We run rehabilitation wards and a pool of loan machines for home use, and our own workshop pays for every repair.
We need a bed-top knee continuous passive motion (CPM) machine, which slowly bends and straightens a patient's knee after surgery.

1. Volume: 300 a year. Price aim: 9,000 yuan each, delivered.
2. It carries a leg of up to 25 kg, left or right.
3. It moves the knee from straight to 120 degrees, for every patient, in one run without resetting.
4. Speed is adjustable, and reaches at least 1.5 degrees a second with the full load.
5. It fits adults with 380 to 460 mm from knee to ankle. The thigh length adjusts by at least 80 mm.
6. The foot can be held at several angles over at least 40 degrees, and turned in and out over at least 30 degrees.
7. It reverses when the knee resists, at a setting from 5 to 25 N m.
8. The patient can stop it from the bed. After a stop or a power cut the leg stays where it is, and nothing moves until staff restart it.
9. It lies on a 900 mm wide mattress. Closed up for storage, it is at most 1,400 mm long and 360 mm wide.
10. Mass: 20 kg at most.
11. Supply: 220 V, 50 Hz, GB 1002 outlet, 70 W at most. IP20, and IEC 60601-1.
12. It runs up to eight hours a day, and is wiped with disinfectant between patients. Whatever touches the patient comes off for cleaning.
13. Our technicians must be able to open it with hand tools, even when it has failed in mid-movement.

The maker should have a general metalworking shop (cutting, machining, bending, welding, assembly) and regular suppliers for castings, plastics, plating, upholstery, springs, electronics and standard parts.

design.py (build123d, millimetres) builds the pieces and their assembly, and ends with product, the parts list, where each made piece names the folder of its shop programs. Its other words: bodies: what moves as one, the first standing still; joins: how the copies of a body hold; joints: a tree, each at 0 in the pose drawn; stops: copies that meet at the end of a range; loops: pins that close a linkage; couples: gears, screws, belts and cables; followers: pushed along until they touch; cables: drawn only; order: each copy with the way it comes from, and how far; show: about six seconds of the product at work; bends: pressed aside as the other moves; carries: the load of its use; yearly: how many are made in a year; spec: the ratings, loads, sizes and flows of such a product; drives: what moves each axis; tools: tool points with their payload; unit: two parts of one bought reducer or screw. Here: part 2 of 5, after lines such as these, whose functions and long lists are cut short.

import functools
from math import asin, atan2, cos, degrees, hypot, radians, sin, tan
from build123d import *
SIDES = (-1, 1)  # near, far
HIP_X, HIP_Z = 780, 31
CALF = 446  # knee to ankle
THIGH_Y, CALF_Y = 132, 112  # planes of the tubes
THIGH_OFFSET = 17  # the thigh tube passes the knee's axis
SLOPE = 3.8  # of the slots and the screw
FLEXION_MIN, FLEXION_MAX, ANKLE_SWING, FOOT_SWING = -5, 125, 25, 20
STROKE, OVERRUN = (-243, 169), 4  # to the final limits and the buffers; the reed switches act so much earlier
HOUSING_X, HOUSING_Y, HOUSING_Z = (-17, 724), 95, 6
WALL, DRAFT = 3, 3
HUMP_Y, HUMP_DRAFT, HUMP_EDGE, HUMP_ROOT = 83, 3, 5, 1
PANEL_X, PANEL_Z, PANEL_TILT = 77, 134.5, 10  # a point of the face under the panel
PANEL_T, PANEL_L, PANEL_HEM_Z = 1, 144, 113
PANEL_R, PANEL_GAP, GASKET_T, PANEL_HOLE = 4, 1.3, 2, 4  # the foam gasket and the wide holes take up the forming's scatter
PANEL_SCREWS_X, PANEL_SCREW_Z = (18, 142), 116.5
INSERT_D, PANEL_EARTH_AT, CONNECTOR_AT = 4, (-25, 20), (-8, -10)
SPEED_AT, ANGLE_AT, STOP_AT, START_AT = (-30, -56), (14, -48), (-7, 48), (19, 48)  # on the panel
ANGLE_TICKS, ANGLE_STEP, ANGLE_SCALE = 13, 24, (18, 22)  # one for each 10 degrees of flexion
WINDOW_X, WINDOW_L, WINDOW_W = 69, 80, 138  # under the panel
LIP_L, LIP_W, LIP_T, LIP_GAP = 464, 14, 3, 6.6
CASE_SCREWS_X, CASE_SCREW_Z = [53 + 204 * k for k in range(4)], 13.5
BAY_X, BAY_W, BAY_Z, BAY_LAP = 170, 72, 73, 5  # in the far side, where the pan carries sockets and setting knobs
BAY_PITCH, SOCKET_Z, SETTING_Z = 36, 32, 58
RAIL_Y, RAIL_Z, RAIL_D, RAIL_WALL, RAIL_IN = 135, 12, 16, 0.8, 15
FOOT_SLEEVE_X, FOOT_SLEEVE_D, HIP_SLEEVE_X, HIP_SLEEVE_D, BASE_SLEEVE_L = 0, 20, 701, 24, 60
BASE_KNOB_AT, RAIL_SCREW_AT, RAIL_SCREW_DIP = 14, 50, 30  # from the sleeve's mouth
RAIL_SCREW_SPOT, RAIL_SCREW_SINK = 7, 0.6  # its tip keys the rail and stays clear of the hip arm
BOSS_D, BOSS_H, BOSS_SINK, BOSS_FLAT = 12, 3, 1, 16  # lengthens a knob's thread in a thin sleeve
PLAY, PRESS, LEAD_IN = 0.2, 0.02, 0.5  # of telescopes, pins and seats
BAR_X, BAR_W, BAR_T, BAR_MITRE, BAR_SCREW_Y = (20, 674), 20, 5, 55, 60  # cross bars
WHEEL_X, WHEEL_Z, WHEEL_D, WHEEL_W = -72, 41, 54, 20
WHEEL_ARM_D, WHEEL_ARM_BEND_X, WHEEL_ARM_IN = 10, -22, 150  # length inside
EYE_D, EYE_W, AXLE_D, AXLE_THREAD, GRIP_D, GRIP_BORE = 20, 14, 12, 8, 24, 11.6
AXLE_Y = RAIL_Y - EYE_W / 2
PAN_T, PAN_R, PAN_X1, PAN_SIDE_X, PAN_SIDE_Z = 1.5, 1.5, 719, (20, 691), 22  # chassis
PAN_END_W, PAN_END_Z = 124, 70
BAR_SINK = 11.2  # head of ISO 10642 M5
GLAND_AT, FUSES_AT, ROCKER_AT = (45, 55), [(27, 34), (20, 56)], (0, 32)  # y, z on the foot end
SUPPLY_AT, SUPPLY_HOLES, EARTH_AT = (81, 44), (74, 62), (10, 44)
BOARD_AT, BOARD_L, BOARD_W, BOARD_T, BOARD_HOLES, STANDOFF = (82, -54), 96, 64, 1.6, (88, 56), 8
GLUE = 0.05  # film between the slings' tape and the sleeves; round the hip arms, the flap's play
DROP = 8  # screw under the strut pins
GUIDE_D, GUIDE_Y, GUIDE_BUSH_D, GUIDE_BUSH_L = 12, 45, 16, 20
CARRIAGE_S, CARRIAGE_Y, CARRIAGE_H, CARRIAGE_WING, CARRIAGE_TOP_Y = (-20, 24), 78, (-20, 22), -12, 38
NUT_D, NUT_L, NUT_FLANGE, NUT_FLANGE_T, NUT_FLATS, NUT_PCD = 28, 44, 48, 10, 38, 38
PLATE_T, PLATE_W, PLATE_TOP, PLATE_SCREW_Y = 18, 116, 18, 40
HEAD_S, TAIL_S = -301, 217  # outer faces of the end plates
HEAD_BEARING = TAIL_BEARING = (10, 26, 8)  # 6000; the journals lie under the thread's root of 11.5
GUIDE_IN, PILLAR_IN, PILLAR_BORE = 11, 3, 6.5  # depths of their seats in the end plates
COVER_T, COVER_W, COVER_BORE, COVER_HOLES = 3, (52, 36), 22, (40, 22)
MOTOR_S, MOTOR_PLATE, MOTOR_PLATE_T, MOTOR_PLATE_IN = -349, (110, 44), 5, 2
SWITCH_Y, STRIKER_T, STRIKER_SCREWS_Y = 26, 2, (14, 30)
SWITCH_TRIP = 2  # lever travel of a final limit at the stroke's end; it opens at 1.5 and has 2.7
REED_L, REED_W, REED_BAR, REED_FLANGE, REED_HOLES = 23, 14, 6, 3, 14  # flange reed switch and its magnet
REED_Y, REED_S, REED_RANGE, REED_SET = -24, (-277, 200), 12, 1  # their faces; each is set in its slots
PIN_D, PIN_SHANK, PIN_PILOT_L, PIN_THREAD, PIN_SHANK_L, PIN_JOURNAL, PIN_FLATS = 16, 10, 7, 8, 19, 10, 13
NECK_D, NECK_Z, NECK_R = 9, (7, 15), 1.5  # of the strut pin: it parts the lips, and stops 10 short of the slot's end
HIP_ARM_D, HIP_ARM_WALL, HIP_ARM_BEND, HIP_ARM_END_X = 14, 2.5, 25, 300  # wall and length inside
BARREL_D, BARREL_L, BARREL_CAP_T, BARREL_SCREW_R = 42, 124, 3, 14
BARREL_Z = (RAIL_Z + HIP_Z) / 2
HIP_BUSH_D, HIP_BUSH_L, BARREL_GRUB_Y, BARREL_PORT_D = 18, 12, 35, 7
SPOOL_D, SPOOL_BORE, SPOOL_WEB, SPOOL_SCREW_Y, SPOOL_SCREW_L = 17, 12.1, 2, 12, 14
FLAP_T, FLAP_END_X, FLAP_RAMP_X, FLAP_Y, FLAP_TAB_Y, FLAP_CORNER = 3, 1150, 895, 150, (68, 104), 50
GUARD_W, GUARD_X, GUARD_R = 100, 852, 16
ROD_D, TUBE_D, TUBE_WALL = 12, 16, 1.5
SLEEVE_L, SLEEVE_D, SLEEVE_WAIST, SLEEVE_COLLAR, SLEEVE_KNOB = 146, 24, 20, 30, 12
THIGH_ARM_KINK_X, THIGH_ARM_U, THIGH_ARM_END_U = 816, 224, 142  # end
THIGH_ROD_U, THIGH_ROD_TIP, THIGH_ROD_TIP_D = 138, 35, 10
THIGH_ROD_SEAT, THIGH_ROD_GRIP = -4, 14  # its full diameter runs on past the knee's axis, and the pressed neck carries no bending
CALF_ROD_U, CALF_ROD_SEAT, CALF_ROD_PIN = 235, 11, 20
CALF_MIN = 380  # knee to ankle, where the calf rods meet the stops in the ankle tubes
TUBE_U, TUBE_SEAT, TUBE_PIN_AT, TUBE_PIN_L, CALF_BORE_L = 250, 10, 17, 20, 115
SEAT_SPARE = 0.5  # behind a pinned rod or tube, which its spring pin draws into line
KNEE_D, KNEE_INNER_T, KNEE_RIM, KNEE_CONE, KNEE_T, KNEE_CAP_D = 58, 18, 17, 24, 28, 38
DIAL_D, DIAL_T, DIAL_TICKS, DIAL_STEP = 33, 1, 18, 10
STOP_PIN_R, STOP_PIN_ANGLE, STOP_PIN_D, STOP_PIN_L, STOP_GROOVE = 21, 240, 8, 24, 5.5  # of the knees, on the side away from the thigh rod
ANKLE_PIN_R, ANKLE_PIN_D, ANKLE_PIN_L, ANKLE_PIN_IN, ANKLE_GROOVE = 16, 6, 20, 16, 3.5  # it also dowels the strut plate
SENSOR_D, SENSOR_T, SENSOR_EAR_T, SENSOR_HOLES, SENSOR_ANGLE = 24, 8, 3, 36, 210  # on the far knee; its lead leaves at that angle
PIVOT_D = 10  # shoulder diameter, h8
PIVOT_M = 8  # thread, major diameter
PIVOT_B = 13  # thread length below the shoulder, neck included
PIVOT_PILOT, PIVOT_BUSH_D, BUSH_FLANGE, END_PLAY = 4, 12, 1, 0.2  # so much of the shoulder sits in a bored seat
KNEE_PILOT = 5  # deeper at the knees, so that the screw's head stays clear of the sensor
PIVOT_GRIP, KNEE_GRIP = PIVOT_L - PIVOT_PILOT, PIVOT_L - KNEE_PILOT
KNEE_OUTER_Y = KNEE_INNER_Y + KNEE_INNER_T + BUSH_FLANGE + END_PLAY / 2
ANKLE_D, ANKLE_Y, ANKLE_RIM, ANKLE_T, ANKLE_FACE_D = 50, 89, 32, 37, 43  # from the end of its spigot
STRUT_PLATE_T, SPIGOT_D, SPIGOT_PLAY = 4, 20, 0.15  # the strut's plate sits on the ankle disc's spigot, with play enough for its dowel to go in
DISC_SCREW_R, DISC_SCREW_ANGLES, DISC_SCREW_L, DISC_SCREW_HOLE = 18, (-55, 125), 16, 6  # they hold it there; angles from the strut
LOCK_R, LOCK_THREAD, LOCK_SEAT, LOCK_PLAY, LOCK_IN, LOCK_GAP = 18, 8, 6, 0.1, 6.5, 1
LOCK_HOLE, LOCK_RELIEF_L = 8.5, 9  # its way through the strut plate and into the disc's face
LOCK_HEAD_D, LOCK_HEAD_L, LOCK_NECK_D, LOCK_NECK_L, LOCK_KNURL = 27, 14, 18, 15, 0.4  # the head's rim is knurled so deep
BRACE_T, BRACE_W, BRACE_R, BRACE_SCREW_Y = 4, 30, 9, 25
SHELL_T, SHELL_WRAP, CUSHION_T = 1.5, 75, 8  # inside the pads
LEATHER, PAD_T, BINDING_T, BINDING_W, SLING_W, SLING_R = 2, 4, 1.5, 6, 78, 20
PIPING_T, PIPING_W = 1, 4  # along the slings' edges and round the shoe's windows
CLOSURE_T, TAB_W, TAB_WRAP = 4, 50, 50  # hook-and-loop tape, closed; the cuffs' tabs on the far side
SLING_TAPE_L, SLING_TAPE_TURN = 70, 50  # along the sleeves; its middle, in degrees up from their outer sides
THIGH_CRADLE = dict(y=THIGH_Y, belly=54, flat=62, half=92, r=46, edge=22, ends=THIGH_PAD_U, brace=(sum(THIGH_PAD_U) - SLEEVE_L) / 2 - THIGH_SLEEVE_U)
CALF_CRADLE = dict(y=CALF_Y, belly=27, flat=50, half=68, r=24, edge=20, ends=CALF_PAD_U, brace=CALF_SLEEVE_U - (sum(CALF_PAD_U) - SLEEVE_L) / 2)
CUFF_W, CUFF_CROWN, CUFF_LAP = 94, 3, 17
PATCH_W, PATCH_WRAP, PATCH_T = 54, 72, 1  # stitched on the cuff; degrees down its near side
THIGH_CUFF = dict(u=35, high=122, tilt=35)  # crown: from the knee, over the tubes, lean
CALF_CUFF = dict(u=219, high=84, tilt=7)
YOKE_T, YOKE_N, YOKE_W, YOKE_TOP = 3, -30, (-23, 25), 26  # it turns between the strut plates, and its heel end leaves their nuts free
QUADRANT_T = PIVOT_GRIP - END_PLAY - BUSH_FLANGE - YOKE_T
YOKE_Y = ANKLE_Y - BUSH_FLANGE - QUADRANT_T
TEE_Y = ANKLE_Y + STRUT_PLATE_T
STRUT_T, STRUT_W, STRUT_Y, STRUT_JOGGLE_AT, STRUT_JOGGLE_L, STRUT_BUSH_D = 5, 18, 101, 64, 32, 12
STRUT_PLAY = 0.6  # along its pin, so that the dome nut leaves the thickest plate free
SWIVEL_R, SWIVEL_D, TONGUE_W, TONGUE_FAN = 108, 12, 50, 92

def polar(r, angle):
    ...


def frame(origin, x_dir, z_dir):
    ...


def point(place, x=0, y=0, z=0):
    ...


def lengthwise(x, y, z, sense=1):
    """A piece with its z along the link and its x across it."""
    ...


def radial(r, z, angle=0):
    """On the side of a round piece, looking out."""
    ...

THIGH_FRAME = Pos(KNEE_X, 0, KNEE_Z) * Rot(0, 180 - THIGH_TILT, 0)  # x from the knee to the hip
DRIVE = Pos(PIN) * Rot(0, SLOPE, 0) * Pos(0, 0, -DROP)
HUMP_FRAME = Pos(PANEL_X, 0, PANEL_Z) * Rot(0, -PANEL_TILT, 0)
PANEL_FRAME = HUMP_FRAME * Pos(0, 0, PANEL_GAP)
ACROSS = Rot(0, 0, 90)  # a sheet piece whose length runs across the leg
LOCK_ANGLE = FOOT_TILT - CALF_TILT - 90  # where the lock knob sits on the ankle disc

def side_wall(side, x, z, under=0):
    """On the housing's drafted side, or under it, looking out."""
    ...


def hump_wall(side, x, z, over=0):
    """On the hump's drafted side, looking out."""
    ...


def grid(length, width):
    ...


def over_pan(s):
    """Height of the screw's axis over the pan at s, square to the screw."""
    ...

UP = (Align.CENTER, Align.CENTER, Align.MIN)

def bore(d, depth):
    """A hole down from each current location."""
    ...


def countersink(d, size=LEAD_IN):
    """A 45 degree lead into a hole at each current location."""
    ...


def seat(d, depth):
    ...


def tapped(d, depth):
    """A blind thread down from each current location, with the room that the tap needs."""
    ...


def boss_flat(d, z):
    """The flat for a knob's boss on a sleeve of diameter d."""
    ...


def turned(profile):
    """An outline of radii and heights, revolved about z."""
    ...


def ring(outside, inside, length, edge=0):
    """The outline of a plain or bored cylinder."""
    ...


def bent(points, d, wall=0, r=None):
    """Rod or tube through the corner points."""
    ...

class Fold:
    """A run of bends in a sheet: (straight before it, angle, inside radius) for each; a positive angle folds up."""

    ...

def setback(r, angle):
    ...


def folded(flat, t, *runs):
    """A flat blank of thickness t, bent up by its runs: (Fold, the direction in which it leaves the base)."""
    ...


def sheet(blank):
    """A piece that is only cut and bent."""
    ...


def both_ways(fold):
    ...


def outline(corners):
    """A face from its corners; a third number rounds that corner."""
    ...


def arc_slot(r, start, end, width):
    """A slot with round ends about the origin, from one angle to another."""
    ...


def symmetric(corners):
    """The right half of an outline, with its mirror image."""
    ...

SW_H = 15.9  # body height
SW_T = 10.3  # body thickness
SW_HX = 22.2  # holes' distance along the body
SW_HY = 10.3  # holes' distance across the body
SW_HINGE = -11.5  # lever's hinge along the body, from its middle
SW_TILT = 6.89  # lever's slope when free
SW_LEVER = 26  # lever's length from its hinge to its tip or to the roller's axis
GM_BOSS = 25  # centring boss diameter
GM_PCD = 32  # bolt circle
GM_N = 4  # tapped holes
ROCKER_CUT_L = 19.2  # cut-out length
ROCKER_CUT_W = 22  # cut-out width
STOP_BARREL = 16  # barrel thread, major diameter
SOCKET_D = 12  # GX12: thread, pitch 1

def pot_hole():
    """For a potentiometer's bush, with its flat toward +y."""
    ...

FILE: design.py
def saddle(t, gap):
    """A sheet that lies so far off the hump and down both its sides: its fold, its outline and its screws in the flat."""
    angle, r, place = 90 - HUMP_DRAFT, PANEL_R + gap - PANEL_GAP, HUMP_FRAME * Pos(0, 0, gap)
    fold = Fold(t, (HUMP_Y + setback(gap, angle) - setback(r, angle), -angle, r))
    ends = [k * PANEL_L / 2 for k in SIDES]
    hem = [fold.end + (point(place, -y).Z - PANEL_HEM_Z) / cos(radians(PANEL_TILT)) - setback(r, angle) for y in ends]
    spots = [point(place.inverse() * hump_wall(1, x, PANEL_SCREW_Z, gap)) for x in PANEL_SCREWS_X]
    screws = [(s * (fold.end - p.Z / cos(radians(HUMP_DRAFT)) - setback(r, angle)), -p.X) for p in spots for s in SIDES]
    return fold, outline(symmetric([(hem[0], ends[0], 4), (hem[1], ends[1], 2)])), screws


def angle_ticks():
    """The flexion knob's scale, in the panel's flat."""
    centre, first = Vector(ANGLE_AT[1], -ANGLE_AT[0]), 180 + (ANGLE_TICKS - 1) * ANGLE_STEP / 2
    return [[tuple(centre + Vector(polar(r, first - ANGLE_STEP * k)))[:2] for r in (ANGLE_SCALE[0], ANGLE_SCALE[1] + 2 * (k % 3 == 0))] for k in range(ANGLE_TICKS)]


def flat_panel():
    fold, face, _ = saddle(PANEL_T, PANEL_GAP)
    with BuildSketch() as flat:
        add(face)
        with Locations(*[(y, -x) for x, y in (SPEED_AT, ANGLE_AT)]):
            add(pot_hole(), mode=Mode.SUBTRACT)
        with Locations(*[(y, -x) for x, y in (STOP_AT, START_AT)]):
            Circle((STOP_BARREL + 0.2) / 2, mode=Mode.SUBTRACT)
        with Locations((PANEL_EARTH_AT[1], -PANEL_EARTH_AT[0])):
            Circle(4 / 2, mode=Mode.SUBTRACT)
    return flat.sketch, PANEL_T, *both_ways(fold)


def make_panel():
    with BuildPart() as panel:
        add(folded(*flat_panel()))
        with Locations(*[(PANEL_FRAME * ACROSS).inverse() * hump_wall(s, x, PANEL_SCREW_Z, PANEL_GAP + PANEL_T + 1) for s in SIDES for x in PANEL_SCREWS_X]):
            bore(PANEL_HOLE, PANEL_T + 2)
        with BuildSketch(Plane.XY.offset(PANEL_T)):
            for tick in angle_ticks():
                SlotArc(Edge.make_line(*tick), 0.3)
        extrude(amount=-0.3, mode=Mode.SUBTRACT)
    return panel.part


def flat_panel_gasket():
    """It seals the window all round"""
    fold, face, screws = saddle(GASKET_T, PANEL_GAP - GASKET_T)
    with BuildSketch() as flat:
        add(face)
        with Locations((0, PANEL_X - WINDOW_X)):
            RectangleRounded(WINDOW_W, WINDOW_L + 2, 8, mode=Mode.SUBTRACT)
        with Locations(*screws):
            Circle(PANEL_HOLE / 2, mode=Mode.SUBTRACT)
    return flat.sketch, GASKET_T, *both_ways(fold)


def make_panel_gasket():
    return sheet(flat_panel_gasket())


def make_slot_lip():
    with BuildPart() as lip:
        Box(LIP_L, LIP_W, LIP_T, align=UP)
    return lip.part


# ---- Base
MOTOR = DRIVE * lengthwise(MOTOR_S, 0, 0)
MOTOR_SCREWS = [polar(GM_PCD / 2, 45 + 90 * k) for k in range(GM_N)]
HEAD_MIDDLE, TAIL_MIDDLE = HEAD_S + PLATE_T / 2, TAIL_S - PLATE_T / 2
BAR_SCREWS = [(x, s * BAR_SCREW_Y) for x in BAR_X for s in SIDES]
PLATE_SCREWS = [(point(DRIVE, m, 0, -over_pan(m)).X, s * PLATE_SCREW_Y) for m in (HEAD_MIDDLE, TAIL_MIDDLE) for s in SIDES]
SOCKETS = [side_wall(1, BAY_X + k * BAY_PITCH / 2, SOCKET_Z, WALL + PAN_T) for k in SIDES]  # hand switch, knee sensor
SETTINGS = [side_wall(1, BAY_X + k * BAY_PITCH / 2, SETTING_Z, WALL + PAN_T) for k in SIDES]  # reversing force, extension angle
SUPPLY_SCREWS = [(SUPPLY_AT[0] + x, SUPPLY_AT[1] + y) for x, y in grid(*SUPPLY_HOLES)]
BOARD_SCREWS = [(BOARD_AT[0] + x, BOARD_AT[1] + y) for x, y in grid(*BOARD_HOLES)]


def flat_chassis_pan():
    angle, lean = 90 + DRAFT, (HOUSING_Z - BAR_T) * tan(radians(DRAFT))
    back = setback(PAN_R + PAN_T, angle)
    side = Fold(PAN_T, (HOUSING_Y - WALL + lean - back, angle, PAN_R))
    end = Fold(PAN_T, (-HOUSING_X[0] - WALL + lean - back, angle, PAN_R))
    edge, rim, top = side.bends[0][0] - 2, side.end + PAN_SIDE_Z - BAR_T - back, -(end.end + PAN_END_Z - BAR_T - back)
    (a, b), root = PAN_SIDE_X, 2 - end.bends[0][0]
    half = [(top, PAN_END_W / 2, 4), (root, PAN_END_W / 2), (root, edge, 10), (a, edge), (a, rim, 3), (b, rim, 3), (b, edge), (PAN_X1, edge, 24)]
    (c, e), high = (BAY_X + k * (BAY_W / 2 + BAY_LAP) for k in SIDES), rim + BAY_Z + BAY_LAP - PAN_SIDE_Z
    bay = [(c, rim, 3), (c, high, 4), (e, high, 4), (e, rim, 3)]

    def in_bay(places):
        return [(p.X, side.end - back + (p.Z - BAR_T) / cos(radians(DRAFT))) for p in (point(place, z=PAN_T) for place in places)]

    with BuildSketch() as flat:
        add(outline(half[:5] + bay + half[5:] + [(x, -y, *r) for x, y, *r in half[::-1]]))
        for d, spots in ((6.4, BAR_SCREWS), (5.5, PLATE_SCREWS), (SOCKET_D + 0.2, in_bay(SOCKETS)), (3.4, SUPPLY_SCREWS), (4.2, BOARD_SCREWS), (4, [EARTH_AT])):
            with Locations(*spots):
                Circle(d / 2, mode=Mode.SUBTRACT)
        with Locations(*in_bay(SETTINGS)):
            add(pot_hole(), rotation=-90, mode=Mode.SUBTRACT)
        with Locations(*[(top + PAN_END_Z - z, y) for y, z in (GLAND_AT, *FUSES_AT)]):
            Circle(12.2 / 2, mode=Mode.SUBTRACT)
        with Locations((top + PAN_END_Z - ROCKER_AT[1], ROCKER_AT[0])):
            Rectangle(ROCKER_CUT_L, ROCKER_CUT_W, mode=Mode.SUBTRACT)
        with Locations((top + PAN_END_Z - 38, -35)):
            with GridLocations(0, 8, 1, 4):
                SlotOverall(42, 3, mode=Mode.SUBTRACT)  # vents
    return flat.sketch, PAN_T, (side, 90), (side, 270), (end, 180)


def make_chassis_pan():
    with BuildPart() as pan:
        add(folded(*flat_chassis_pan()))
        with Locations(*[Pos(0, 0, -BAR_T) * side_wall(s, x, CASE_SCREW_Z, WALL - 1) for s in SIDES for x in CASE_SCREWS_X]):
            bore(5.4, PAN_T + 2)
    return pan.part


def bar_half(sleeve_d):
    """Half the length of a cross bar at mid thickness; its mitres lie against the sleeves."""
    y, z = polar(sleeve_d / 2, BAR_MITRE)
    return RAIL_Y - y + (RAIL_Z - z - BAR_T / 2) * tan(radians(BAR_MITRE))


def cross_bar(sleeve_d):
    half, cut = bar_half(sleeve_d), BAR_T / 2 * tan(radians(BAR_MITRE))
    with BuildPart() as bar:
        with BuildSketch(Plane.YZ):
            add(outline(symmetric([(half + cut, 0), (half - cut, BAR_T)])))
        extrude(amount=BAR_W / 2, both=True)
        with Locations(*[Pos(0, s * BAR_SCREW_Y) * Rot(180, 0, 0) for s in SIDES]):
            bore(5.5, BAR_T)
            countersink(5.5, (BAR_SINK - 5.5) / 2)
    return bar.part


def make_foot_bar():
    return cross_bar(FOOT_SLEEVE_D)


def make_hip_bar():
    return cross_bar(HIP_SLEEVE_D)


RAIL_SEAT = BASE_SLEEVE_L - RAIL_IN
RAIL_L = HIP_SLEEVE_X - FOOT_SLEEVE_X - 2 * RAIL_SEAT
RAIL_KEY = radial(RAIL_D / 2, RAIL_SCREW_AT - RAIL_SEAT)
BOSS_PROFILE = ring(BOSS_D, 6, BOSS_H)


def make_rail():
    with BuildPart() as rail:
        add(turned(ring(RAIL_D, RAIL_D - 2 * RAIL_WALL, RAIL_L)))
        with Locations(RAIL_KEY):
            bore(3.2, RAIL_D / 2)
    return rail.part


def make_knob_boss():
    return turned(BOSS_PROFILE)


def base_sleeve_profile(d, rod):
    slide, seat = (rod + PLAY) / 2, (RAIL_D + 0.1) / 2
    return [(slide, 0, 0.5), (d / 2, 0, 0.5), (d / 2, BASE_SLEEVE_L, 0.5), (seat, BASE_SLEEVE_L, 0.5), (seat, RAIL_SEAT), (slide, RAIL_SEAT)]


def make_foot_sleeve():
    with BuildPart() as sleeve:
        add(turned(base_sleeve_profile(FOOT_SLEEVE_D, WHEEL_ARM_D)))
        with Locations(radial(FOOT_SLEEVE_D / 2, BASE_KNOB_AT)):
            bore(6, FOOT_SLEEVE_D / 2)
        boss_flat(FOOT_SLEEVE_D, BASE_KNOB_AT)
    return sleeve.part


def make_hip_sleeve_near():
    with BuildPart() as sleeve:
        add(turned(base_sleeve_profile(HIP_SLEEVE_D, HIP_ARM_D)))
        with Locations(radial(HIP_SLEEVE_D / 2, BASE_KNOB_AT)):
            bore(6, HIP_SLEEVE_D / 2)
        boss_flat(HIP_SLEEVE_D, BASE_KNOB_AT)
        with Locations(radial(HIP_SLEEVE_D / 2, RAIL_SCREW_AT, -90 - RAIL_SCREW_DIP)):
            bore(3, HIP_SLEEVE_D / 2)
            bore(RAIL_SCREW_SPOT, RAIL_SCREW_SINK)
    return sleeve.part


def make_hip_sleeve_far():
    return mirror(make_hip_sleeve_near(), Plane.XZ)


WHEEL_ARM_WAY = Vector(WHEEL_X - WHEEL_ARM_BEND_X, 0, WHEEL_Z - RAIL_Z).normalized()
WHEEL_ARM_PATH = [(WHEEL_ARM_IN, 0, RAIL_Z), (WHEEL_ARM_BEND_X, 0, RAIL_Z), tuple(Vector(WHEEL_X, 0, WHEEL_Z) - WHEEL_ARM_WAY * (EYE_D / 2))]
EYE_PROFILE = ring(EYE_D, AXLE_THREAD + 0.2, EYE_W, 0.4)
AXLE_END = AXLE_Y + EYE_W + 7
AXLE_PROFILE = [(0, -AXLE_END), (AXLE_THREAD / 2, -AXLE_END, 1), (AXLE_THREAD / 2, -AXLE_Y), (AXLE_D / 2, -AXLE_Y, 0.4),
                (AXLE_D / 2, AXLE_Y, 0.4), (AXLE_THREAD / 2, AXLE_Y), (AXLE_THREAD / 2, AXLE_END, 1), (0, AXLE_END)]
GRIP_L = 2 * (AXLE_Y - WHEEL_W - 0.5)


def make_wheel_arm():
    return bent(WHEEL_ARM_PATH, WHEEL_ARM_D)


def make_axle_eye():
    return turned(EYE_PROFILE)


def make_axle():
    return turned(AXLE_PROFILE)


def make_grip():
    return turned(ring(GRIP_D, GRIP_BORE, GRIP_L))


# ---- Drive; in the plates and the carriage z runs along the screw, x across and y up
GUIDE_BORE, GUIDE_HOLE, TAIL_SEAT = GUIDE_D + 0.02, 6.6, TAIL_BEARING[1] - PRESS


def both_faces(length):
    """The top and the underside of a block, looking out."""
    return Pos(0, 0, length), Rot(180, 0, 0)


def plate_foot(middle):
    """On the sloping foot of an end plate, looking out."""
    return Pos(0, -over_pan(middle), PLATE_T / 2) * Rot(90 - SLOPE, 0, 0)


def plate_outline(middle):
    return outline(symmetric([(PLATE_W / 2, -over_pan(middle) - 1.5), (PLATE_W / 2, PLATE_TOP, 3)]))


def end_plate(middle):
    """The blank of an end plate, with its foot cut to the slope, the guides' seats and the tapped holes."""
    foot = plate_foot(middle)
    with BuildPart() as plate:
        with BuildSketch():
            add(plate_outline(middle))
        extrude(amount=PLATE_T)
        split(bisect_by=Plane(foot), keep=Keep.BOTTOM)
        with Locations(*[both_faces(PLATE_T)[middle > 0] * Pos(s * GUIDE_Y, 0) for s in SIDES]):
            bore(GUIDE_HOLE, PLATE_T)
            seat(GUIDE_BORE, GUIDE_IN)
        with Locations(*[foot * Pos(s * PLATE_SCREW_Y, 0) for s in SIDES]):
            tapped(5, 12)
        with Locations(*switch_holes(middle)):
            tapped(3, 7)
    return plate.part


def switch_seat(middle):
    """A final limit switch on top of an end plate, with its lever toward the carriage."""
    return Pos(middle, SWITCH_Y, PLATE_TOP) * Rot(0, 0, 90 if middle > 0 else -90)


def switch_screws(middle):
    return [switch_seat(middle) * Pos(k * SW_HX / 2, -k * SW_HY / 2, SW_T) for k in SIDES]


def reed_seat(face, height, looks):
    """A reed switch or its magnet, whose face looks up or down the screw."""
    return Pos(face, REED_Y, height) * Rot(0, 0, -90 * looks)


def reed_screws(place):
    return [place * Pos(k * REED_HOLES / 2, -(REED_W + REED_BAR) / 2, REED_FLANGE) for k in SIDES]


REED_SEATS = [reed_seat(face, PLATE_TOP, -k) for face, k in zip(REED_S, SIDES)]


def switch_holes(middle):
    screws = switch_screws(middle) + reed_screws(REED_SEATS[middle > 0])
    return [Pos(p.position.Y, PLATE_TOP, p.position.X - middle + PLATE_T / 2) * Rot(-90, 0, 0) for p in screws]


HEAD_WINDOW = Pos(0, -38) * RectangleRounded(60, 24, 8)


def make_head_plate():
    with BuildPart() as plate:
        add(end_plate(HEAD_MIDDLE))
        extrude(HEAD_WINDOW, amount=PLATE_T, mode=Mode.SUBTRACT)
        with Locations(Rot(180, 0, 0)):
            bore(COVER_BORE, PLATE_T)
            seat(*HEAD_BEARING[1:])
            with Locations(*grid(*COVER_HOLES)):
                tapped(4, 9)
            with Locations(*[(s * GUIDE_Y, 0) for s in SIDES]):
                seat(GUIDE_BORE, PILLAR_IN)
    return plate.part


def make_tail_plate():
    with BuildPart() as plate:
        add(end_plate(TAIL_MIDDLE))
        with Locations((0, 0, PLATE_T)):
            seat(TAIL_SEAT, PLATE_T)
    return plate.part


def flat_bearing_cover():
    with BuildSketch() as flat:
        RectangleRounded(*COVER_W, 4)
        Circle(COVER_BORE / 2, mode=Mode.SUBTRACT)
        with Locations(*grid(*COVER_HOLES)):
            Circle(4.5 / 2, mode=Mode.SUBTRACT)
    return flat.sketch, COVER_T


def make_bearing_cover():
    return sheet(flat_bearing_cover())


MOTOR_PLATE_OUTLINE = RectangleRounded(*MOTOR_PLATE, 10)


def make_motor_plate():
    """It centres the gearbox on the screw, through two pillars that are seated in the head plate."""
    with BuildPart() as plate:
        extrude(MOTOR_PLATE_OUTLINE, amount=MOTOR_PLATE_T)
        with Locations(*both_faces(MOTOR_PLATE_T)):
            seat(GM_BOSS, MOTOR_PLATE_T)
        with Locations(*[(x, y, MOTOR_PLATE_T) for x, y in MOTOR_SCREWS]):
            bore(4.3, MOTOR_PLATE_T)
        with Locations(*[(s * GUIDE_Y, 0, MOTOR_PLATE_T) for s in SIDES]):
            bore(GUIDE_HOLE, MOTOR_PLATE_T)
            seat(GUIDE_BORE, MOTOR_PLATE_IN)
    return plate.part


PILLAR_S = MOTOR_S + MOTOR_PLATE_T - MOTOR_PLATE_IN
PILLAR_L = HEAD_S + PILLAR_IN - PILLAR_S
PILLAR_PROFILE = ring(GUIDE_D, PILLAR_BORE, PILLAR_L, 0.3)


def make_motor_pillar():
    return turned(PILLAR_PROFILE)


GUIDE_S = HEAD_S + PLATE_T - GUIDE_IN
GUIDE_L, GUIDE_THREAD_L = TAIL_S - PLATE_T + GUIDE_IN - GUIDE_S, 16
GUIDE_PROFILE = ring(GUIDE_D, 0, GUIDE_L, 0.5)


def make_guide():
    """A screw draws each end onto the floor of its seat, so plates and guides are one stiff frame."""
    with BuildPart() as guide:
        add(turned(GUIDE_PROFILE))
        with Locations(*both_faces(GUIDE_L)):
            tapped(6, GUIDE_THREAD_L)
    return guide.part


CARRIAGE_L = CARRIAGE_S[1] - CARRIAGE_S[0]
NUT_BORE = NUT_D + 0.5  # the nut finds its own centre before it is screwed tight
PIN_SOCKETS = [Pos(s * CARRIAGE_Y, DROP, -CARRIAGE_S[0]) * Rot(0, s * 90, 0) for s in SIDES]
STRIKER_HOLES = [Pos(y, CARRIAGE_H[1], -CARRIAGE_S[0]) * Rot(-90, 0, 0) for y in STRIKER_SCREWS_Y]
MAGNET_SEATS = [reed_seat(face - end - k * (REED_RANGE - OVERRUN), CARRIAGE_H[1], k) for face, end, k in zip(REED_S, STROKE, SIDES)]
MAGNET_HOLES = [Pos(p.position.Y, CARRIAGE_H[1], p.position.X - CARRIAGE_S[0]) * Rot(-90, 0, 0) for place in MAGNET_SEATS for p in reed_screws(place)]
NUT_SCREWS = [polar(NUT_PCD / 2, a) for a in (35, 145, 215, 325)]


def carriage_outline():
    (low, high), waist, top = CARRIAGE_H, NUT_FLANGE / 2, 2 * DROP + 2
    return outline(symmetric([(waist, low, 3), (waist + 10, CARRIAGE_WING, 9), (CARRIAGE_Y, CARRIAGE_WING, 3), (CARRIAGE_Y, top, 3), (CARRIAGE_TOP_Y + 8, top, 9), (CARRIAGE_TOP_Y, high, 3)]))


def make_carriage():
    with BuildPart() as carriage:
        with BuildSketch():
            add(carriage_outline())
        extrude(amount=CARRIAGE_L)
        with Locations(Rot(180, 0, 0)):
            seat(NUT_BORE, CARRIAGE_L)
            with Locations(*NUT_SCREWS):
                tapped(5, 12)
        with Locations(*[face * Pos(s * GUIDE_Y, 0) for s in SIDES for face in both_faces(CARRIAGE_L)]):
            seat(GUIDE_BUSH_D, CARRIAGE_L)
        with Locations(*PIN_SOCKETS):
            tapped(PIN_THREAD, PIN_SHANK_L + 2)
            seat(PIN_SHANK, PIN_PILOT_L + 1)
        with Locations(*STRIKER_HOLES):
            tapped(4, 8)
        with Locations(*MAGNET_HOLES):
            tapped(3, 6)
    return carriage.part


def striker_finger(middle, end):
    """Tip of the finger that meets a final limit's lever at one end of the stroke."""
    tip = point(switch_seat(middle) * Pos(SW_HINGE, SW_H / 2 + 0.25) * Rot(0, 0, SW_TILT), SW_LEVER - 3, 0.9)
    return tip.X - end + (SWITCH_TRIP if middle > 0 else -SWITCH_TRIP), tip.Y


def flat_striker():
    with BuildSketch() as flat:
        with Locations((0, SWITCH_Y - 1)):
            RectangleRounded(16, 38, 2)
        for middle, end in zip((HEAD_MIDDLE, TAIL_MIDDLE), STROKE):
            x, y = striker_finger(middle, end)
            with Locations((x / 2, y)):
                SlotOverall(abs(x), 6)
        with Locations(*[(0, y) for y in STRIKER_SCREWS_Y]):
            Circle(4.5 / 2, mode=Mode.SUBTRACT)
    return flat.sketch, STRIKER_T


def make_striker():
    return sheet(flat_striker())


PIN_SEAT = STRUT_Y - BUSH_FLANGE - CARRIAGE_Y
PIN_JOURNAL_END = PIN_SEAT + BUSH_FLANGE + STRUT_T + STRUT_PLAY
PIN_PROFILE = [(0, -PIN_SHANK_L), (PIN_THREAD / 2, -PIN_SHANK_L, 1), (PIN_THREAD / 2, -PIN_PILOT_L - 2), (3.1, -PIN_PILOT_L - 2), (3.1, -PIN_PILOT_L),
               (PIN_SHANK / 2 - 0.015, -PIN_PILOT_L, 0.5), (PIN_SHANK / 2 - 0.015, 0), (PIN_D / 2, 0, 0.5), (PIN_D / 2, PIN_SEAT, 0.5),
               (PIN_JOURNAL / 2 - 0.02, PIN_SEAT), (PIN_JOURNAL / 2 - 0.02, PIN_JOURNAL_END, 0.3), (2.3, PIN_JOURNAL_END), (2.3, PIN_JOURNAL_END + 1.6),
               (3, PIN_JOURNAL_END + 1.6), (3, PIN_JOURNAL_END + 7.5, 0.8), (0, PIN_JOURNAL_END + 7.5)]


def make_strut_pin():
    """It is screwed in and out through the slot, by flats that lie outside the housing."""
    with BuildPart() as pin:
        add(turned(PIN_PROFILE))
        with BuildSketch(Plane.XZ):
            with Locations((NECK_D / 2, NECK_Z[0])):
                RectangleRounded(PIN_D, NECK_Z[1] - NECK_Z[0], NECK_R, align=(Align.MIN, Align.MIN))
        revolve(axis=Axis.Z, mode=Mode.SUBTRACT)
        with Locations(*[(s * (PIN_FLATS + PIN_D) / 2, 0, NECK_Z[1]) for s in SIDES]):
            Box(PIN_D, PIN_D, PIN_SEAT - NECK_Z[1], align=UP, mode=Mode.SUBTRACT)
    return pin.part


def make_control_board():
    with BuildPart() as board:
        with BuildSketch():
            Rectangle(BOARD_L, BOARD_W)
            with Locations(*grid(*BOARD_HOLES)):
                Circle(3.2 / 2, mode=Mode.SUBTRACT)
        extrude(amount=BOARD_T)
    return board.part


# ---- Hip
HIP_ARM_PATH = [(HIP_ARM_END_X - HIP_X, RAIL_Y, 0), (0, RAIL_Y, 0), (0, 1, 0)]
HIP_ARM_KEY = lengthwise(-HIP_ARM_D / 2, BARREL_GRUB_Y, 0, -1)  # the barrel's screw passes this wall and presses the other
BARREL_PROFILE = ring(BARREL_D, 0, BARREL_L, 0.5)
BARREL_PIVOT, BARREL_SEAT = (0, HIP_Z - BARREL_Z), (0, RAIL_Z - BARREL_Z)
BARREL_GRUBS = [Pos(*BARREL_SEAT) * radial(BARREL_D / 2, BARREL_L / 2 + s * BARREL_GRUB_Y, 180) for s in SIDES]
BARREL_PORTS = [Pos(*BARREL_PIVOT) * radial(BARREL_D / 2, BARREL_L / 2 + s * SPOOL_SCREW_Y) for s in SIDES]
SPOOL_L = BARREL_L - 2 * HIP_BUSH_L - 2 * END_PLAY
SPOOL_PROFILE, SPOOL_SEAT = ring(SPOOL_D, 0, SPOOL_L, 0.4), (SPOOL_L - SPOOL_WEB) / 2
SPOOL_HOLES = [radial(SPOOL_D / 2, SPOOL_L / 2 + s * SPOOL_SCREW_Y) for s in SIDES]


def make_hip_arm():
    with BuildPart() as arm:
        add(bent(HIP_ARM_PATH, HIP_ARM_D, HIP_ARM_WALL, HIP_ARM_BEND))
        with Locations(HIP_ARM_KEY):
            bore(6.1, HIP_ARM_D / 2)
    return arm.part


def make_hip_barrel():
    with BuildPart() as barrel:
        add(turned(BARREL_PROFILE))
        for spot, d in ((BARREL_PIVOT, HIP_BUSH_D), (BARREL_SEAT, HIP_ARM_D + PLAY)):
            with Locations(*[Pos(*spot) * face for face in both_faces(BARREL_L)]):
                seat(d, BARREL_L)
        with Locations(*[Pos(-BARREL_SCREW_R, 0) * face for face in both_faces(BARREL_L)]):
            tapped(4, 8)
        with Locations(*BARREL_GRUBS):
            bore(6, BARREL_D / 2)
        with Locations(*BARREL_PORTS):
            bore(BARREL_PORT_D, BARREL_D / 2)  # a drift in one port clocks the spool while the other's screw goes in
    return barrel.part


def flat_barrel_cap():
    with BuildSketch() as flat:
        Circle(BARREL_D / 2)
        for spot, d in ((BARREL_PIVOT, ROD_D + 1), (BARREL_SEAT, HIP_ARM_D + 0.5), ((-BARREL_SCREW_R, 0), 4.5)):
            with Locations(spot):
                Circle(d / 2, mode=Mode.SUBTRACT)
    return flat.sketch, BARREL_CAP_T


def make_barrel_cap():
    return sheet(flat_barrel_cap())


def make_hip_spool():
    """Each arm stops on the web; its set screw bears on the far wall, and its tail stands in the near one as a key."""
    with BuildPart() as spool:
        add(turned(SPOOL_PROFILE))
        with Locations(*both_faces(SPOOL_L)):
            seat(SPOOL_BORE, SPOOL_SEAT)
        with Locations(*SPOOL_HOLES):
            bore(5.2, SPOOL_D / 2)
    return spool.part


FLAP_LOOP = HIP_ARM_D / 2 + GLUE
FLAP_RAMP = degrees(atan2(HIP_Z, FLAP_RAMP_X - HIP_X) + asin(FLAP_LOOP / hypot(HIP_Z, FLAP_RAMP_X - HIP_X)))


def flat_seat_flap():
    """Its x runs from the end under the patient to the two loops beside the barrel."""
    back = setback(30 + FLAP_T, FLAP_RAMP)
    ramp = (HIP_Z**2 + (FLAP_RAMP_X - HIP_X) ** 2 - FLAP_LOOP**2) ** 0.5 - back
    # Each tab comes up again from under the hip arm and lies along the ramp's underside, with the tape between them
    turn = 35 + FLAP_RAMP
    c = cos(radians(turn))
    rise = ((HIP_Z - RAIL_Z) * cos(radians(FLAP_RAMP)) + FLAP_LOOP * (1 + c) - CLOSURE_T - 3 * FLAP_T * (1 - c)) / sin(radians(turn))
    fold = Fold(FLAP_T, (FLAP_END_X - FLAP_RAMP_X - back, FLAP_RAMP, 30), (ramp, -90 - FLAP_RAMP, FLAP_LOOP), (HIP_Z - RAIL_Z, -125, FLAP_LOOP), (rise, turn, 2 * FLAP_T))
    low, high = fold.bends[1][0] - ramp, fold.bends[1][0]
    half = [(0, FLAP_Y, FLAP_CORNER), (low + 8, FLAP_Y, 15), (high - 50, FLAP_TAB_Y[1], 15), (fold.end + 35, FLAP_TAB_Y[1], 3), (fold.end + 35, FLAP_TAB_Y[0], 3), (high - 24, FLAP_TAB_Y[0], 4)]
    with BuildSketch() as flat:
        add(outline(half + [(x, -y, r) for x, y, r in half[::-1]]))
    return flat.sketch, FLAP_T, (fold, 0)


def make_seat_flap():
    return sheet(flat_seat_flap())


def flat_hip_guard():
    fold = Fold(FLAP_T, (22, 90 - FLAP_RAMP, 4), (10, -90, GUARD_R))
    with BuildSketch() as flat:
        add(outline([(0, -GUARD_W / 2, 4), (fold.end + 28, -GUARD_W / 2, 20), (fold.end + 28, GUARD_W / 2, 20), (0, GUARD_W / 2, 4)]))
    return flat.sketch, FLAP_T, (fold, 0)


def make_hip_guard():
    return sheet(flat_hip_guard())


# ---- Leg frame
def thigh_arm_path(side):
    """From the middle of the hip's axis, out, forward and up into the thigh sleeve."""
    up = [tuple(point(THIGH_FRAME, u, side * THIGH_Y, THIGH_OFFSET) - Vector(HIP_X, 0, HIP_Z)) for u in (THIGH_ARM_U, THIGH_ARM_END_U)]
    return [(0, side * SPOOL_WEB / 2, 0), (0, side * THIGH_Y, 0), (THIGH_ARM_KINK_X - HIP_X, side * THIGH_Y, 0), *up]


def make_thigh_arm_near():
    with BuildPart() as arm:
        add(bent(thigh_arm_path(-1), ROD_D))
        with Locations(frame((ROD_D / 2, -SPOOL_SCREW_Y, 0), (0, 1, 0), (1, 0, 0))):
            bore(5, ROD_D)
    return arm.part


def make_thigh_arm_far():
    return mirror(make_thigh_arm_near(), Plane.XZ)


def leg_sleeve_profile(second):
    """The knee rod enters at z = 0, and a rod or tube of the second diameter at the other end."""
    collar, waist, first, last = SLEEVE_D / 2, SLEEVE_WAIST / 2, (ROD_D + PLAY) / 2, (second + PLAY) / 2
    step = [(last, SLEEVE_L - CALF_BORE_L), (first, SLEEVE_L - CALF_BORE_L)] * (second != ROD_D)
    return [(first, 0, 0.5), (collar, 0, 1), (collar, SLEEVE_COLLAR), (waist, SLEEVE_COLLAR), (waist, SLEEVE_L - SLEEVE_COLLAR),
            (collar, SLEEVE_L - SLEEVE_COLLAR), (collar, SLEEVE_L, 1), (last, SLEEVE_L, 0.5), *step]

SLEEVE_KNOBS = (SLEEVE_KNOB, SLEEVE_L - SLEEVE_KNOB)


def leg_sleeve(second):
    with BuildPart() as sleeve:
        add(turned(leg_sleeve_profile(second)))
        with Locations(*[radial(SLEEVE_D / 2, z) for z in SLEEVE_KNOBS]):
            bore(6, SLEEVE_D / 2)
        if second == TUBE_D:
            boss_flat(SLEEVE_D, SLEEVE_KNOBS[1])
    return sleeve.part


def make_thigh_sleeve():
    return leg_sleeve(ROD_D)


def make_calf_sleeve():
    return leg_sleeve(TUBE_D)


THIGH_ROD_BORE, THIGH_ROD_NECK = ROD_D + 0.02, THIGH_ROD_SEAT - THIGH_ROD_GRIP
THIGH_ROD_PROFILE = [(0, -THIGH_ROD_TIP), (THIGH_ROD_TIP_D / 2 - 0.1, -THIGH_ROD_TIP, 0.8), (THIGH_ROD_TIP_D / 2 - 0.1, THIGH_ROD_NECK - 1), (THIGH_ROD_TIP_D / 2 + 0.02, THIGH_ROD_NECK),
                     (THIGH_ROD_TIP_D / 2 + 0.02, THIGH_ROD_SEAT), (ROD_D / 2, THIGH_ROD_SEAT, 0.3), (ROD_D / 2, THIGH_ROD_U, 1), (0, THIGH_ROD_U)]
CALF_ROD_PROFILE = [(0, CALF_ROD_SEAT), (ROD_D / 2, CALF_ROD_SEAT, 0.5), (ROD_D / 2, CALF_ROD_U, 1), (0, CALF_ROD_U)]
TUBE_L = CALF - TUBE_SEAT - TUBE_U
CALF_STOP_AT = TUBE_PIN_AT + 2  # from the ankle: it stands on the tube's pin, which is 4 thick
CALF_STOP_L = CALF_MIN - CALF_ROD_U - CALF_STOP_AT


def make_thigh_rod():
    return turned(THIGH_ROD_PROFILE)


def make_calf_rod():
    with BuildPart() as rod:
        add(turned(CALF_ROD_PROFILE))
        with Locations(radial(ROD_D / 2, CALF_ROD_PIN)):
            bore(4, ROD_D)
    return rod.part


def make_calf_stop():
    """It fills the ankle tube up to where the calf rod has to stop."""
    return turned(ring(TUBE_D - 2 * TUBE_WALL - 0.1, 0, CALF_STOP_L, 0.5))


def make_ankle_tube():
    with BuildPart() as tube:
        add(turned(ring(TUBE_D, TUBE_D - 2 * TUBE_WALL, TUBE_L)))
        with Locations(radial(TUBE_D / 2, TUBE_PIN_AT - TUBE_SEAT)):
            bore(4, TUBE_D)
    return tube.part


KNEE_OUTER_PROFILE = [(0, 0), (KNEE_D / 2, 0, 0.5), (KNEE_D / 2, KNEE_RIM), (KNEE_CAP_D / 2, KNEE_CONE), (KNEE_CAP_D / 2, KNEE_T, 1.2),
                      (DIAL_D / 2 + 0.2, KNEE_T), (DIAL_D / 2 + 0.2, KNEE_T - DIAL_T), (0, KNEE_T - DIAL_T)]
KNEE_INNER_SEAT = KNEE_INNER_T + BUSH_FLANGE + END_PLAY - KNEE_GRIP
KNEE_INNER_PROFILE = [(8.5, 0, 0.5), (KNEE_D / 2, 0, 1.5), (KNEE_D / 2, KNEE_INNER_T, 0.5), (PIVOT_BUSH_D / 2, KNEE_INNER_T, 0.3), (PIVOT_BUSH_D / 2, KNEE_INNER_SEAT), (8.5, KNEE_INNER_SEAT)]
SPIGOT_R = (SPIGOT_D - SPIGOT_PLAY) / 2
ANKLE_PROFILE = [(0, 0), (SPIGOT_R, 0, 0.5), (SPIGOT_R, STRUT_PLATE_T), (ANKLE_D / 2, STRUT_PLATE_T, 0.5), (ANKLE_D / 2, ANKLE_RIM), (ANKLE_FACE_D / 2, ANKLE_T), (0, ANKLE_T)]
QUADRANT_PROFILE = ring(ANKLE_D, PIVOT_BUSH_D, QUADRANT_T, 0.4)
KNEE_TRACK = arc_slot(STOP_PIN_R, STOP_PIN_ANGLE + FLEXION_MIN, STOP_PIN_ANGLE + FLEXION_MAX, STOP_PIN_D + PLAY)
ANKLE_TRACK = arc_slot(ANKLE_PIN_R, 180 - ANKLE_SWING, 180 + ANKLE_SWING, ANKLE_PIN_D + PLAY)
LOCK_SEATS = [polar(LOCK_R, k * ANKLE_SWING) for k in (-1, 0, 1)]
SENSOR_SCREWS = [Pos(*polar(SENSOR_HOLES / 2, -SENSOR_ANGLE + k * 90)) * Rot(180, 0, 0) for k in SIDES]
PIVOT_TAPPED, DISC_TAPPED = PIVOT_B + 2, DISC_SCREW_L - STRUT_PLATE_T + 2
TUBE_PIN_DEPTH, ANKLE_PIN_DEPTH = CALF_Y - TEE_Y + TUBE_PIN_L / 2 + 2, ANKLE_PIN_IN - STRUT_PLATE_T + 2


def pivot_seat(pilot):
    """The thread of a pivot screw and the seat of its shoulder, at each current location."""
    tapped(PIVOT_M, pilot + PIVOT_TAPPED)
    bore(PIVOT_D, pilot)
    countersink(PIVOT_D, 0.3)


def make_knee_cone_near():
    with BuildPart() as disc:
        add(turned(KNEE_OUTER_PROFILE))
        with Locations(Rot(180, 0, 0)):
            pivot_seat(KNEE_PILOT)
        with Locations(Pos(0, THIGH_OFFSET) * radial(KNEE_D / 2, THIGH_Y - KNEE_OUTER_Y)):
            bore(THIGH_ROD_TIP_D, KNEE_D)
            bore(THIGH_ROD_BORE, KNEE_D / 2 - THIGH_ROD_SEAT)
        extrude(KNEE_TRACK, amount=STOP_GROOVE, dir=(0, 0, 1), mode=Mode.SUBTRACT)
    return disc.part


def make_knee_cone_far():
    return mirror(make_knee_cone_near(), Plane.XZ)


def knee_disc(hand):
    with BuildPart() as disc:
        add(turned(KNEE_INNER_PROFILE))
        with Locations(radial(KNEE_D / 2, KNEE_INNER_T / 2, 180)):
            bore(ROD_D + 0.1, KNEE_D / 2 - CALF_ROD_SEAT + SEAT_SPARE)
        with Locations((-CALF_ROD_PIN, 0, KNEE_INNER_T)):
            seat(4, KNEE_INNER_T)
        with Locations((*polar(STOP_PIN_R, hand * STOP_PIN_ANGLE), KNEE_INNER_T)):
            seat(STOP_PIN_D - PRESS, KNEE_INNER_T)
        if hand < 0:
            with Locations(*SENSOR_SCREWS):
                tapped(3, 7)
    return disc.part


def make_knee_disc():
    return knee_disc(1)


def make_knee_disc_far():
    """It carries the knee's angle sensor"""
    return knee_disc(-1)


def dial_ticks():
    """Inner and outer end of each tick; the calf rod is the pointer."""
    return [[polar(r, 180 + DIAL_STEP * k) for r in (DIAL_D / 2 - (6 if k % 3 == 0 else 4), DIAL_D / 2 - 1.5)] for k in range(DIAL_TICKS)]


def flat_knee_dial():
    with BuildSketch() as flat:
        Circle(DIAL_D / 2)
    return flat.sketch, DIAL_T


def make_knee_dial():
    with BuildPart() as dial:
        add(folded(*flat_knee_dial()))
        with BuildSketch(Plane.XY.offset(DIAL_T)):
            for tick in dial_ticks():
                SlotArc(Edge.make_line(*tick), 0.3)
        extrude(amount=-0.3, mode=Mode.SUBTRACT)
    return dial.part


def under_plate(r, angle):
    """On the face of an ankle disc that the strut plate lies on, looking out."""
    return Pos(*polar(r, angle), STRUT_PLATE_T) * Rot(180, 0, 0)


def make_ankle_disc_near():
    with BuildPart() as disc:
        add(turned(ANKLE_PROFILE))
        with Locations(Rot(180, 0, 0)):
            pivot_seat(PIVOT_PILOT)
        with Locations(under_plate(TUBE_PIN_AT, 0)):
            seat(4, TUBE_PIN_DEPTH)
        with Locations(radial(ANKLE_D / 2, CALF_Y - ANKLE_Y)):
            bore(TUBE_D + 0.1, ANKLE_D / 2 - TUBE_SEAT + SEAT_SPARE)
        with Locations((*polar(LOCK_R, LOCK_ANGLE), ANKLE_T)):
            bore(LOCK_THREAD, ANKLE_T)
            bore(LOCK_HOLE, LOCK_RELIEF_L)
        with Locations(under_plate(-ANKLE_PIN_R, LOCK_ANGLE)):
            seat(ANKLE_PIN_D - PRESS, ANKLE_PIN_DEPTH)
        with Locations(*[under_plate(DISC_SCREW_R, LOCK_ANGLE + angle) for angle in DISC_SCREW_ANGLES]):
            tapped(5, DISC_TAPPED)
    return disc.part


def make_ankle_disc_far():
    return mirror(make_ankle_disc_near(), Plane.XZ)


def make_ankle_quadrant():
    with BuildPart() as quadrant:
        add(turned(QUADRANT_PROFILE))
        extrude(Pos(0, 0, QUADRANT_T) * ANKLE_TRACK, amount=ANKLE_GROOVE, dir=(0, 0, -1), mode=Mode.SUBTRACT)
        with Locations(*[(x, y, QUADRANT_T) for x, y in LOCK_SEATS]):
            bore(LOCK_SEAT, LOCK_IN)
            countersink(LOCK_SEAT, 0.3)
    return quadrant.part


LOCK_TIP, LOCK_DOG, LOCK_RELIEF = -ANKLE_T - BUSH_FLANGE - LOCK_IN, LOCK_SEAT - LOCK_PLAY, LOCK_GAP - 3
LOCK_PROFILE = [(0, LOCK_TIP), (LOCK_DOG / 2, LOCK_TIP, 0.8), (LOCK_DOG / 2, -ANKLE_T), (LOCK_THREAD / 2, 1.5 - ANKLE_T), (LOCK_THREAD / 2, LOCK_RELIEF), (3.1, LOCK_RELIEF), (3.1, LOCK_GAP),
                (LOCK_NECK_D / 2, LOCK_GAP, 0.5), (LOCK_NECK_D / 2, LOCK_NECK_L), (LOCK_HEAD_D / 2, LOCK_NECK_L, 1.5), (LOCK_HEAD_D / 2, LOCK_NECK_L + LOCK_HEAD_L, 1.5), (0, LOCK_NECK_L + LOCK_HEAD_L)]


def make_ankle_lock():
    """Its knurled head tightens the dog onto the floor of one of three separate seats, which takes up the ankle's end play."""
    return turned(LOCK_PROFILE)


# ---- Cradles, slings and cuffs; x runs across the leg
def flat_brace(cradle):
    run, rise = cradle["y"] - cradle["flat"], cradle["belly"] + BRACE_T / 2
    angle = degrees(atan2(rise, run))
    back = setback(BRACE_R + BRACE_T / 2, angle)
    fold = Fold(BRACE_T, (cradle["flat"] - back, angle, BRACE_R))
    with BuildSketch() as flat:
        Rectangle(2 * (fold.end + hypot(run, rise) - back - SLEEVE_WAIST / 2), BRACE_W)
    return flat.sketch, BRACE_T, *both_ways(fold)


def brace(cradle):
    with BuildPart() as piece:
        add(folded(*flat_brace(cradle)))
        with Locations(*[(s * BRACE_SCREW_Y, 0, BRACE_T) for s in SIDES]):
            bore(5, BRACE_T)
    return piece.part


def sling_fold(cradle, t, lift=0):
    """Under the brace and round each sleeve from the outside, lifted off them."""
    run, rise, loop = cradle["y"] - cradle["flat"], cradle["belly"] + BRACE_T - SLING_R, SLEEVE_WAIST / 2 + GLUE + CLOSURE_T
    tilt = degrees(atan2(rise, run) + asin((SLING_R - loop) / hypot(run, rise)))
    slope = (run**2 + rise**2 - (SLING_R - loop) ** 2) ** 0.5
    return Fold(t, (cradle["flat"], tilt, SLING_R + lift), (slope, 255 - tilt, loop + lift))


def flat_sling(cradle):
    fold = sling_fold(cradle, LEATHER)
    with BuildSketch() as flat:
        RectangleRounded(2 * (fold.end + 4), SLING_W, 2)
    return flat.sketch, LEATHER, *both_ways(fold)


def flat_piping(cradle):
    fold = sling_fold(cradle, PIPING_T, LEATHER)
    with BuildSketch() as flat:
        Rectangle(2 * (fold.end + 2), PIPING_W)
    return flat.sketch, PIPING_T, *both_ways(fold)


def pad_screws(cradle):
    """Over the brace, from the middle of the pad."""
    return [(s * BRACE_SCREW_Y, cradle["brace"]) for s in SIDES]


def flat_pad(cradle):
    turn = cradle["r"] + PAD_T
    fold, wall = Fold(PAD_T, (cradle["half"] - turn, 90, cradle["r"])), cradle["belly"] + cradle["edge"] - turn
    with BuildSketch() as flat:
        RectangleRounded(2 * (fold.end + wall), cradle["ends"][1] - cradle["ends"][0], wall - 1)
        with Locations(*pad_screws(cradle)):
            Circle(6 / 2, mode=Mode.SUBTRACT)
    return flat.sketch, PAD_T, *both_ways(fold)


def lining(cradle, t, lift, wrap, margin, hole):
    """A layer inside a pad, lifted off it, and so much short of its ends."""
    fold = Fold(t, (cradle["half"] - cradle["r"] - PAD_T, wrap, cradle["r"] - lift - t))
    with BuildSketch() as flat:
        Rectangle(2 * (fold.end + 1), cradle["ends"][1] - cradle["ends"][0] - 2 * margin)
        with Locations(*pad_screws(cradle)):
            Circle(hole / 2, mode=Mode.SUBTRACT)
    return flat.sketch, t, *both_ways(fold)


def flat_shell(cradle):
    """It carries the limb over the pad's whole length; two screws free it, with pad and cuff, for cleaning"""
    return lining(cradle, SHELL_T, 0, SHELL_WRAP, 8, 5.5)


def flat_cushion(cradle):
    return lining(cradle, CUSHION_T, SHELL_T, 90, 2, 12)


def cuff_radius(cradle):
    return cradle["half"] - PAD_T - LEATHER - CUFF_CROWN


def arch(cradle, cuff, t, lift, y0, y1, low):
    """A band over the limb from y0 to y1, lifted off the cuff's inside, whose ends are cut level at low over the tubes."""
    r = cuff_radius(cradle)
    fold = Fold(t, (CUFF_CROWN, -90, r + lift))
    ends = [fold.end + (cuff["high"] - low - y * sin(radians(cuff["tilt"]))) / cos(radians(cuff["tilt"])) - r for y in (y0, y1)]
    with BuildSketch() as flat:
        add(outline(symmetric([(max(ends[0], fold.end + 2), y0), (max(ends[1], fold.end + 2), y1)])))
    return flat.sketch, t, *both_ways(fold)


def flat_cuff(cradle, cuff):
    return arch(cradle, cuff, LEATHER, 0, -CUFF_W / 2, CUFF_W / 2, cradle["edge"] - CUFF_LAP)


def flat_binding(cradle, cuff, side):
    return arch(cradle, cuff, BINDING_T, LEATHER, *sorted((side * CUFF_W / 2, side * (CUFF_W / 2 - BINDING_W))), cradle["edge"] + 1)


def tab_leg(cradle, cuff, y, low):
    """From where a cuff's arch ends down its side to low over the tubes."""
    return (cuff["high"] - low - y * sin(radians(cuff["tilt"]))) / cos(radians(cuff["tilt"])) - cuff_radius(cradle)


def flat_tab(cradle, cuff):
    """Sewn to the pad's far side, it closes over the cuff's free end; its x runs up that side."""
    fold = Fold(LEATHER, (0, -TAB_WRAP, cuff_radius(cradle) + LEATHER + CLOSURE_T))
    root = [(-tab_leg(cradle, cuff, -y, cradle["edge"] - CUFF_LAP), y) for y in (TAB_W / 2, -TAB_W / 2)]
    with BuildSketch() as flat:
        add(outline([*root, (fold.end + 6, -TAB_W / 2, 5), (fold.end + 6, TAB_W / 2, 5)]))
    return flat.sketch, LEATHER, (fold, 0)


def closure(width, straight, wrap=0, r=0):
    """Hook-and-loop tape, closed: a straight that ends at x = 0, and an arc after it."""
    fold = Fold(CLOSURE_T, (0, -wrap, r))
    with BuildSketch() as flat:
        with Locations((-straight, 0)):
            Rectangle(straight + fold.end + 1, width, align=(Align.MIN, Align.CENTER))
    return sheet((flat.sketch, CLOSURE_T, *[(fold, 0)] * bool(wrap)))


def cuff_closure(cradle, cuff):
    return closure(TAB_W, int(tab_leg(cradle, cuff, TAB_W / 2, cradle["edge"])), TAB_WRAP - 2, cuff_radius(cradle) + LEATHER)


def make_sling_fastener():
    """Hook-and-loop tape, closed, half round a sleeve's waist and under the sling."""
    inside = SLEEVE_WAIST + 2 * GLUE
    with BuildPart() as tape:
        add(make_ring(inside + 2 * CLOSURE_T, inside, SLING_TAPE_L))
        Box(2 * SLEEVE_D, 2 * SLEEVE_D, SLING_TAPE_L, align=(Align.MAX, Align.CENTER, Align.MIN), mode=Mode.SUBTRACT)
    return tape.part


def flat_patch(cradle):
    fold = Fold(PATCH_T, (CUFF_CROWN, -PATCH_WRAP, cuff_radius(cradle) + LEATHER))
    with BuildSketch() as flat:
        with Locations((fold.end - PATCH_W / 2, 0)):
            Circle(PATCH_W / 2)
        with Locations(((fold.end - PATCH_W / 2 - CUFF_CROWN) / 2, 0)):
            Rectangle(fold.end - PATCH_W / 2 + CUFF_CROWN, PATCH_W)
    return flat.sketch, PATCH_T, (fold, 0)


def patch(cradle):
    """A band over the cuff, with the corners trimmed off its round end."""
    r, (fold, _) = cuff_radius(cradle) + LEATHER, flat_patch(cradle)[2]
    tip = [Vector(polar(PATCH_W / 2, a)) + Vector(fold.end - PATCH_W / 2 - CUFF_CROWN, 0) for a in range(-90, 91, 10)]

    def laid(spot, z):
        up, along = polar(r + z, degrees(spot.X / (r + PATCH_T / 2)))
        return CUFF_CROWN + along, spot.Y, up - r

    with BuildSketch() as band:
        with Locations((-CUFF_CROWN, 0)):
            Rectangle(fold.end + CUFF_CROWN + 5, PATCH_W - 0.1, align=(Align.MIN, Align.CENTER))
    with BuildPart() as piece:
        add(folded(band.sketch, PATCH_T, (Fold(PATCH_T, (CUFF_CROWN, -PATCH_WRAP - 2, r)), 0)))
        split(bisect_by=Face.make_surface_from_curves(*[Edge.make_spline([laid(spot, z) for spot in tip]) for z in (-1, PATCH_T + 1)]), keep=Keep.BOTTOM)
    return piece.part


def make_thigh_patch():
    return patch(THIGH_CRADLE)


def make_calf_patch():
    return patch(CALF_CRADLE)


def make_thigh_brace():
    return brace(THIGH_CRADLE)


def make_calf_brace():
    return brace(CALF_CRADLE)


def make_thigh_sling():
    return sheet(flat_sling(THIGH_CRADLE))


def make_calf_sling():
    return sheet(flat_sling(CALF_CRADLE))


def make_thigh_pad():
    return sheet(flat_pad(THIGH_CRADLE))


def make_calf_pad():
    return sheet(flat_pad(CALF_CRADLE))


def make_thigh_piping():
    return sheet(flat_piping(THIGH_CRADLE))


def make_calf_piping():
    return sheet(flat_piping(CALF_CRADLE))


def make_thigh_shell():
    return sheet(flat_shell(THIGH_CRADLE))


def make_calf_shell():
    return sheet(flat_shell(CALF_CRADLE))


def make_thigh_cushion():
    return sheet(flat_cushion(THIGH_CRADLE))


def make_calf_cushion():
    return sheet(flat_cushion(CALF_CRADLE))


def make_thigh_tab():
    return sheet(flat_tab(THIGH_CRADLE, THIGH_CUFF))


def make_calf_tab():
    return sheet(flat_tab(CALF_CRADLE, CALF_CUFF))


def make_thigh_cuff():
    return sheet(flat_cuff(THIGH_CRADLE, THIGH_CUFF))


def make_calf_cuff():
    return sheet(flat_cuff(CALF_CRADLE, CALF_CUFF))


def make_thigh_binding_long():
    return sheet(flat_binding(THIGH_CRADLE, THIGH_CUFF, -1))


def make_thigh_binding_short():
    return sheet(flat_binding(THIGH_CRADLE, THIGH_CUFF, 1))


def make_calf_binding_long():
    return sheet(flat_binding(CALF_CRADLE, CALF_CUFF, -1))


def make_calf_binding_short():
    return sheet(flat_binding(CALF_CRADLE, CALF_CUFF, 1))


# ---- Foot
def flat_foot_yoke():
    fold = Fold(YOKE_T, (YOKE_Y - 2 * YOKE_T, 90, YOKE_T))
    top, (heel, front) = fold.end - YOKE_N - 2 * YOKE_T + YOKE_TOP, YOKE_W
    with BuildSketch() as flat:
        add(outline(symmetric([(top, heel, 6), (top, front, ANKLE_D / 2), (TONGUE_W / 2, front, 6), (TONGUE_W / 2, SWIVEL_R - 45, 20), (TONGUE_FAN / 2 + 2, SWIVEL_R - 14, 10), (TONGUE_FAN / 2 + 2, SWIVEL_R + 12, 14)])))
        Circle((SWIVEL_D + 0.3) / 2, mode=Mode.SUBTRACT)
        add(arc_slot(SWIVEL_R, 90 - FOOT_SWING, 90 + FOOT_SWING, 6.4), mode=Mode.SUBTRACT)
    return flat.sketch, YOKE_T, *both_ways(fold)


def make_foot_yoke():
    with BuildPart() as yoke:
        add(folded(*flat_foot_yoke()))
        for side in SIDES:
            with Locations(Pos(side * YOKE_Y, 0, -YOKE_N) * Rot(0, side * 90, 0)):
                bore(PIVOT_BUSH_D + 0.5, YOKE_T)
    return yoke.part
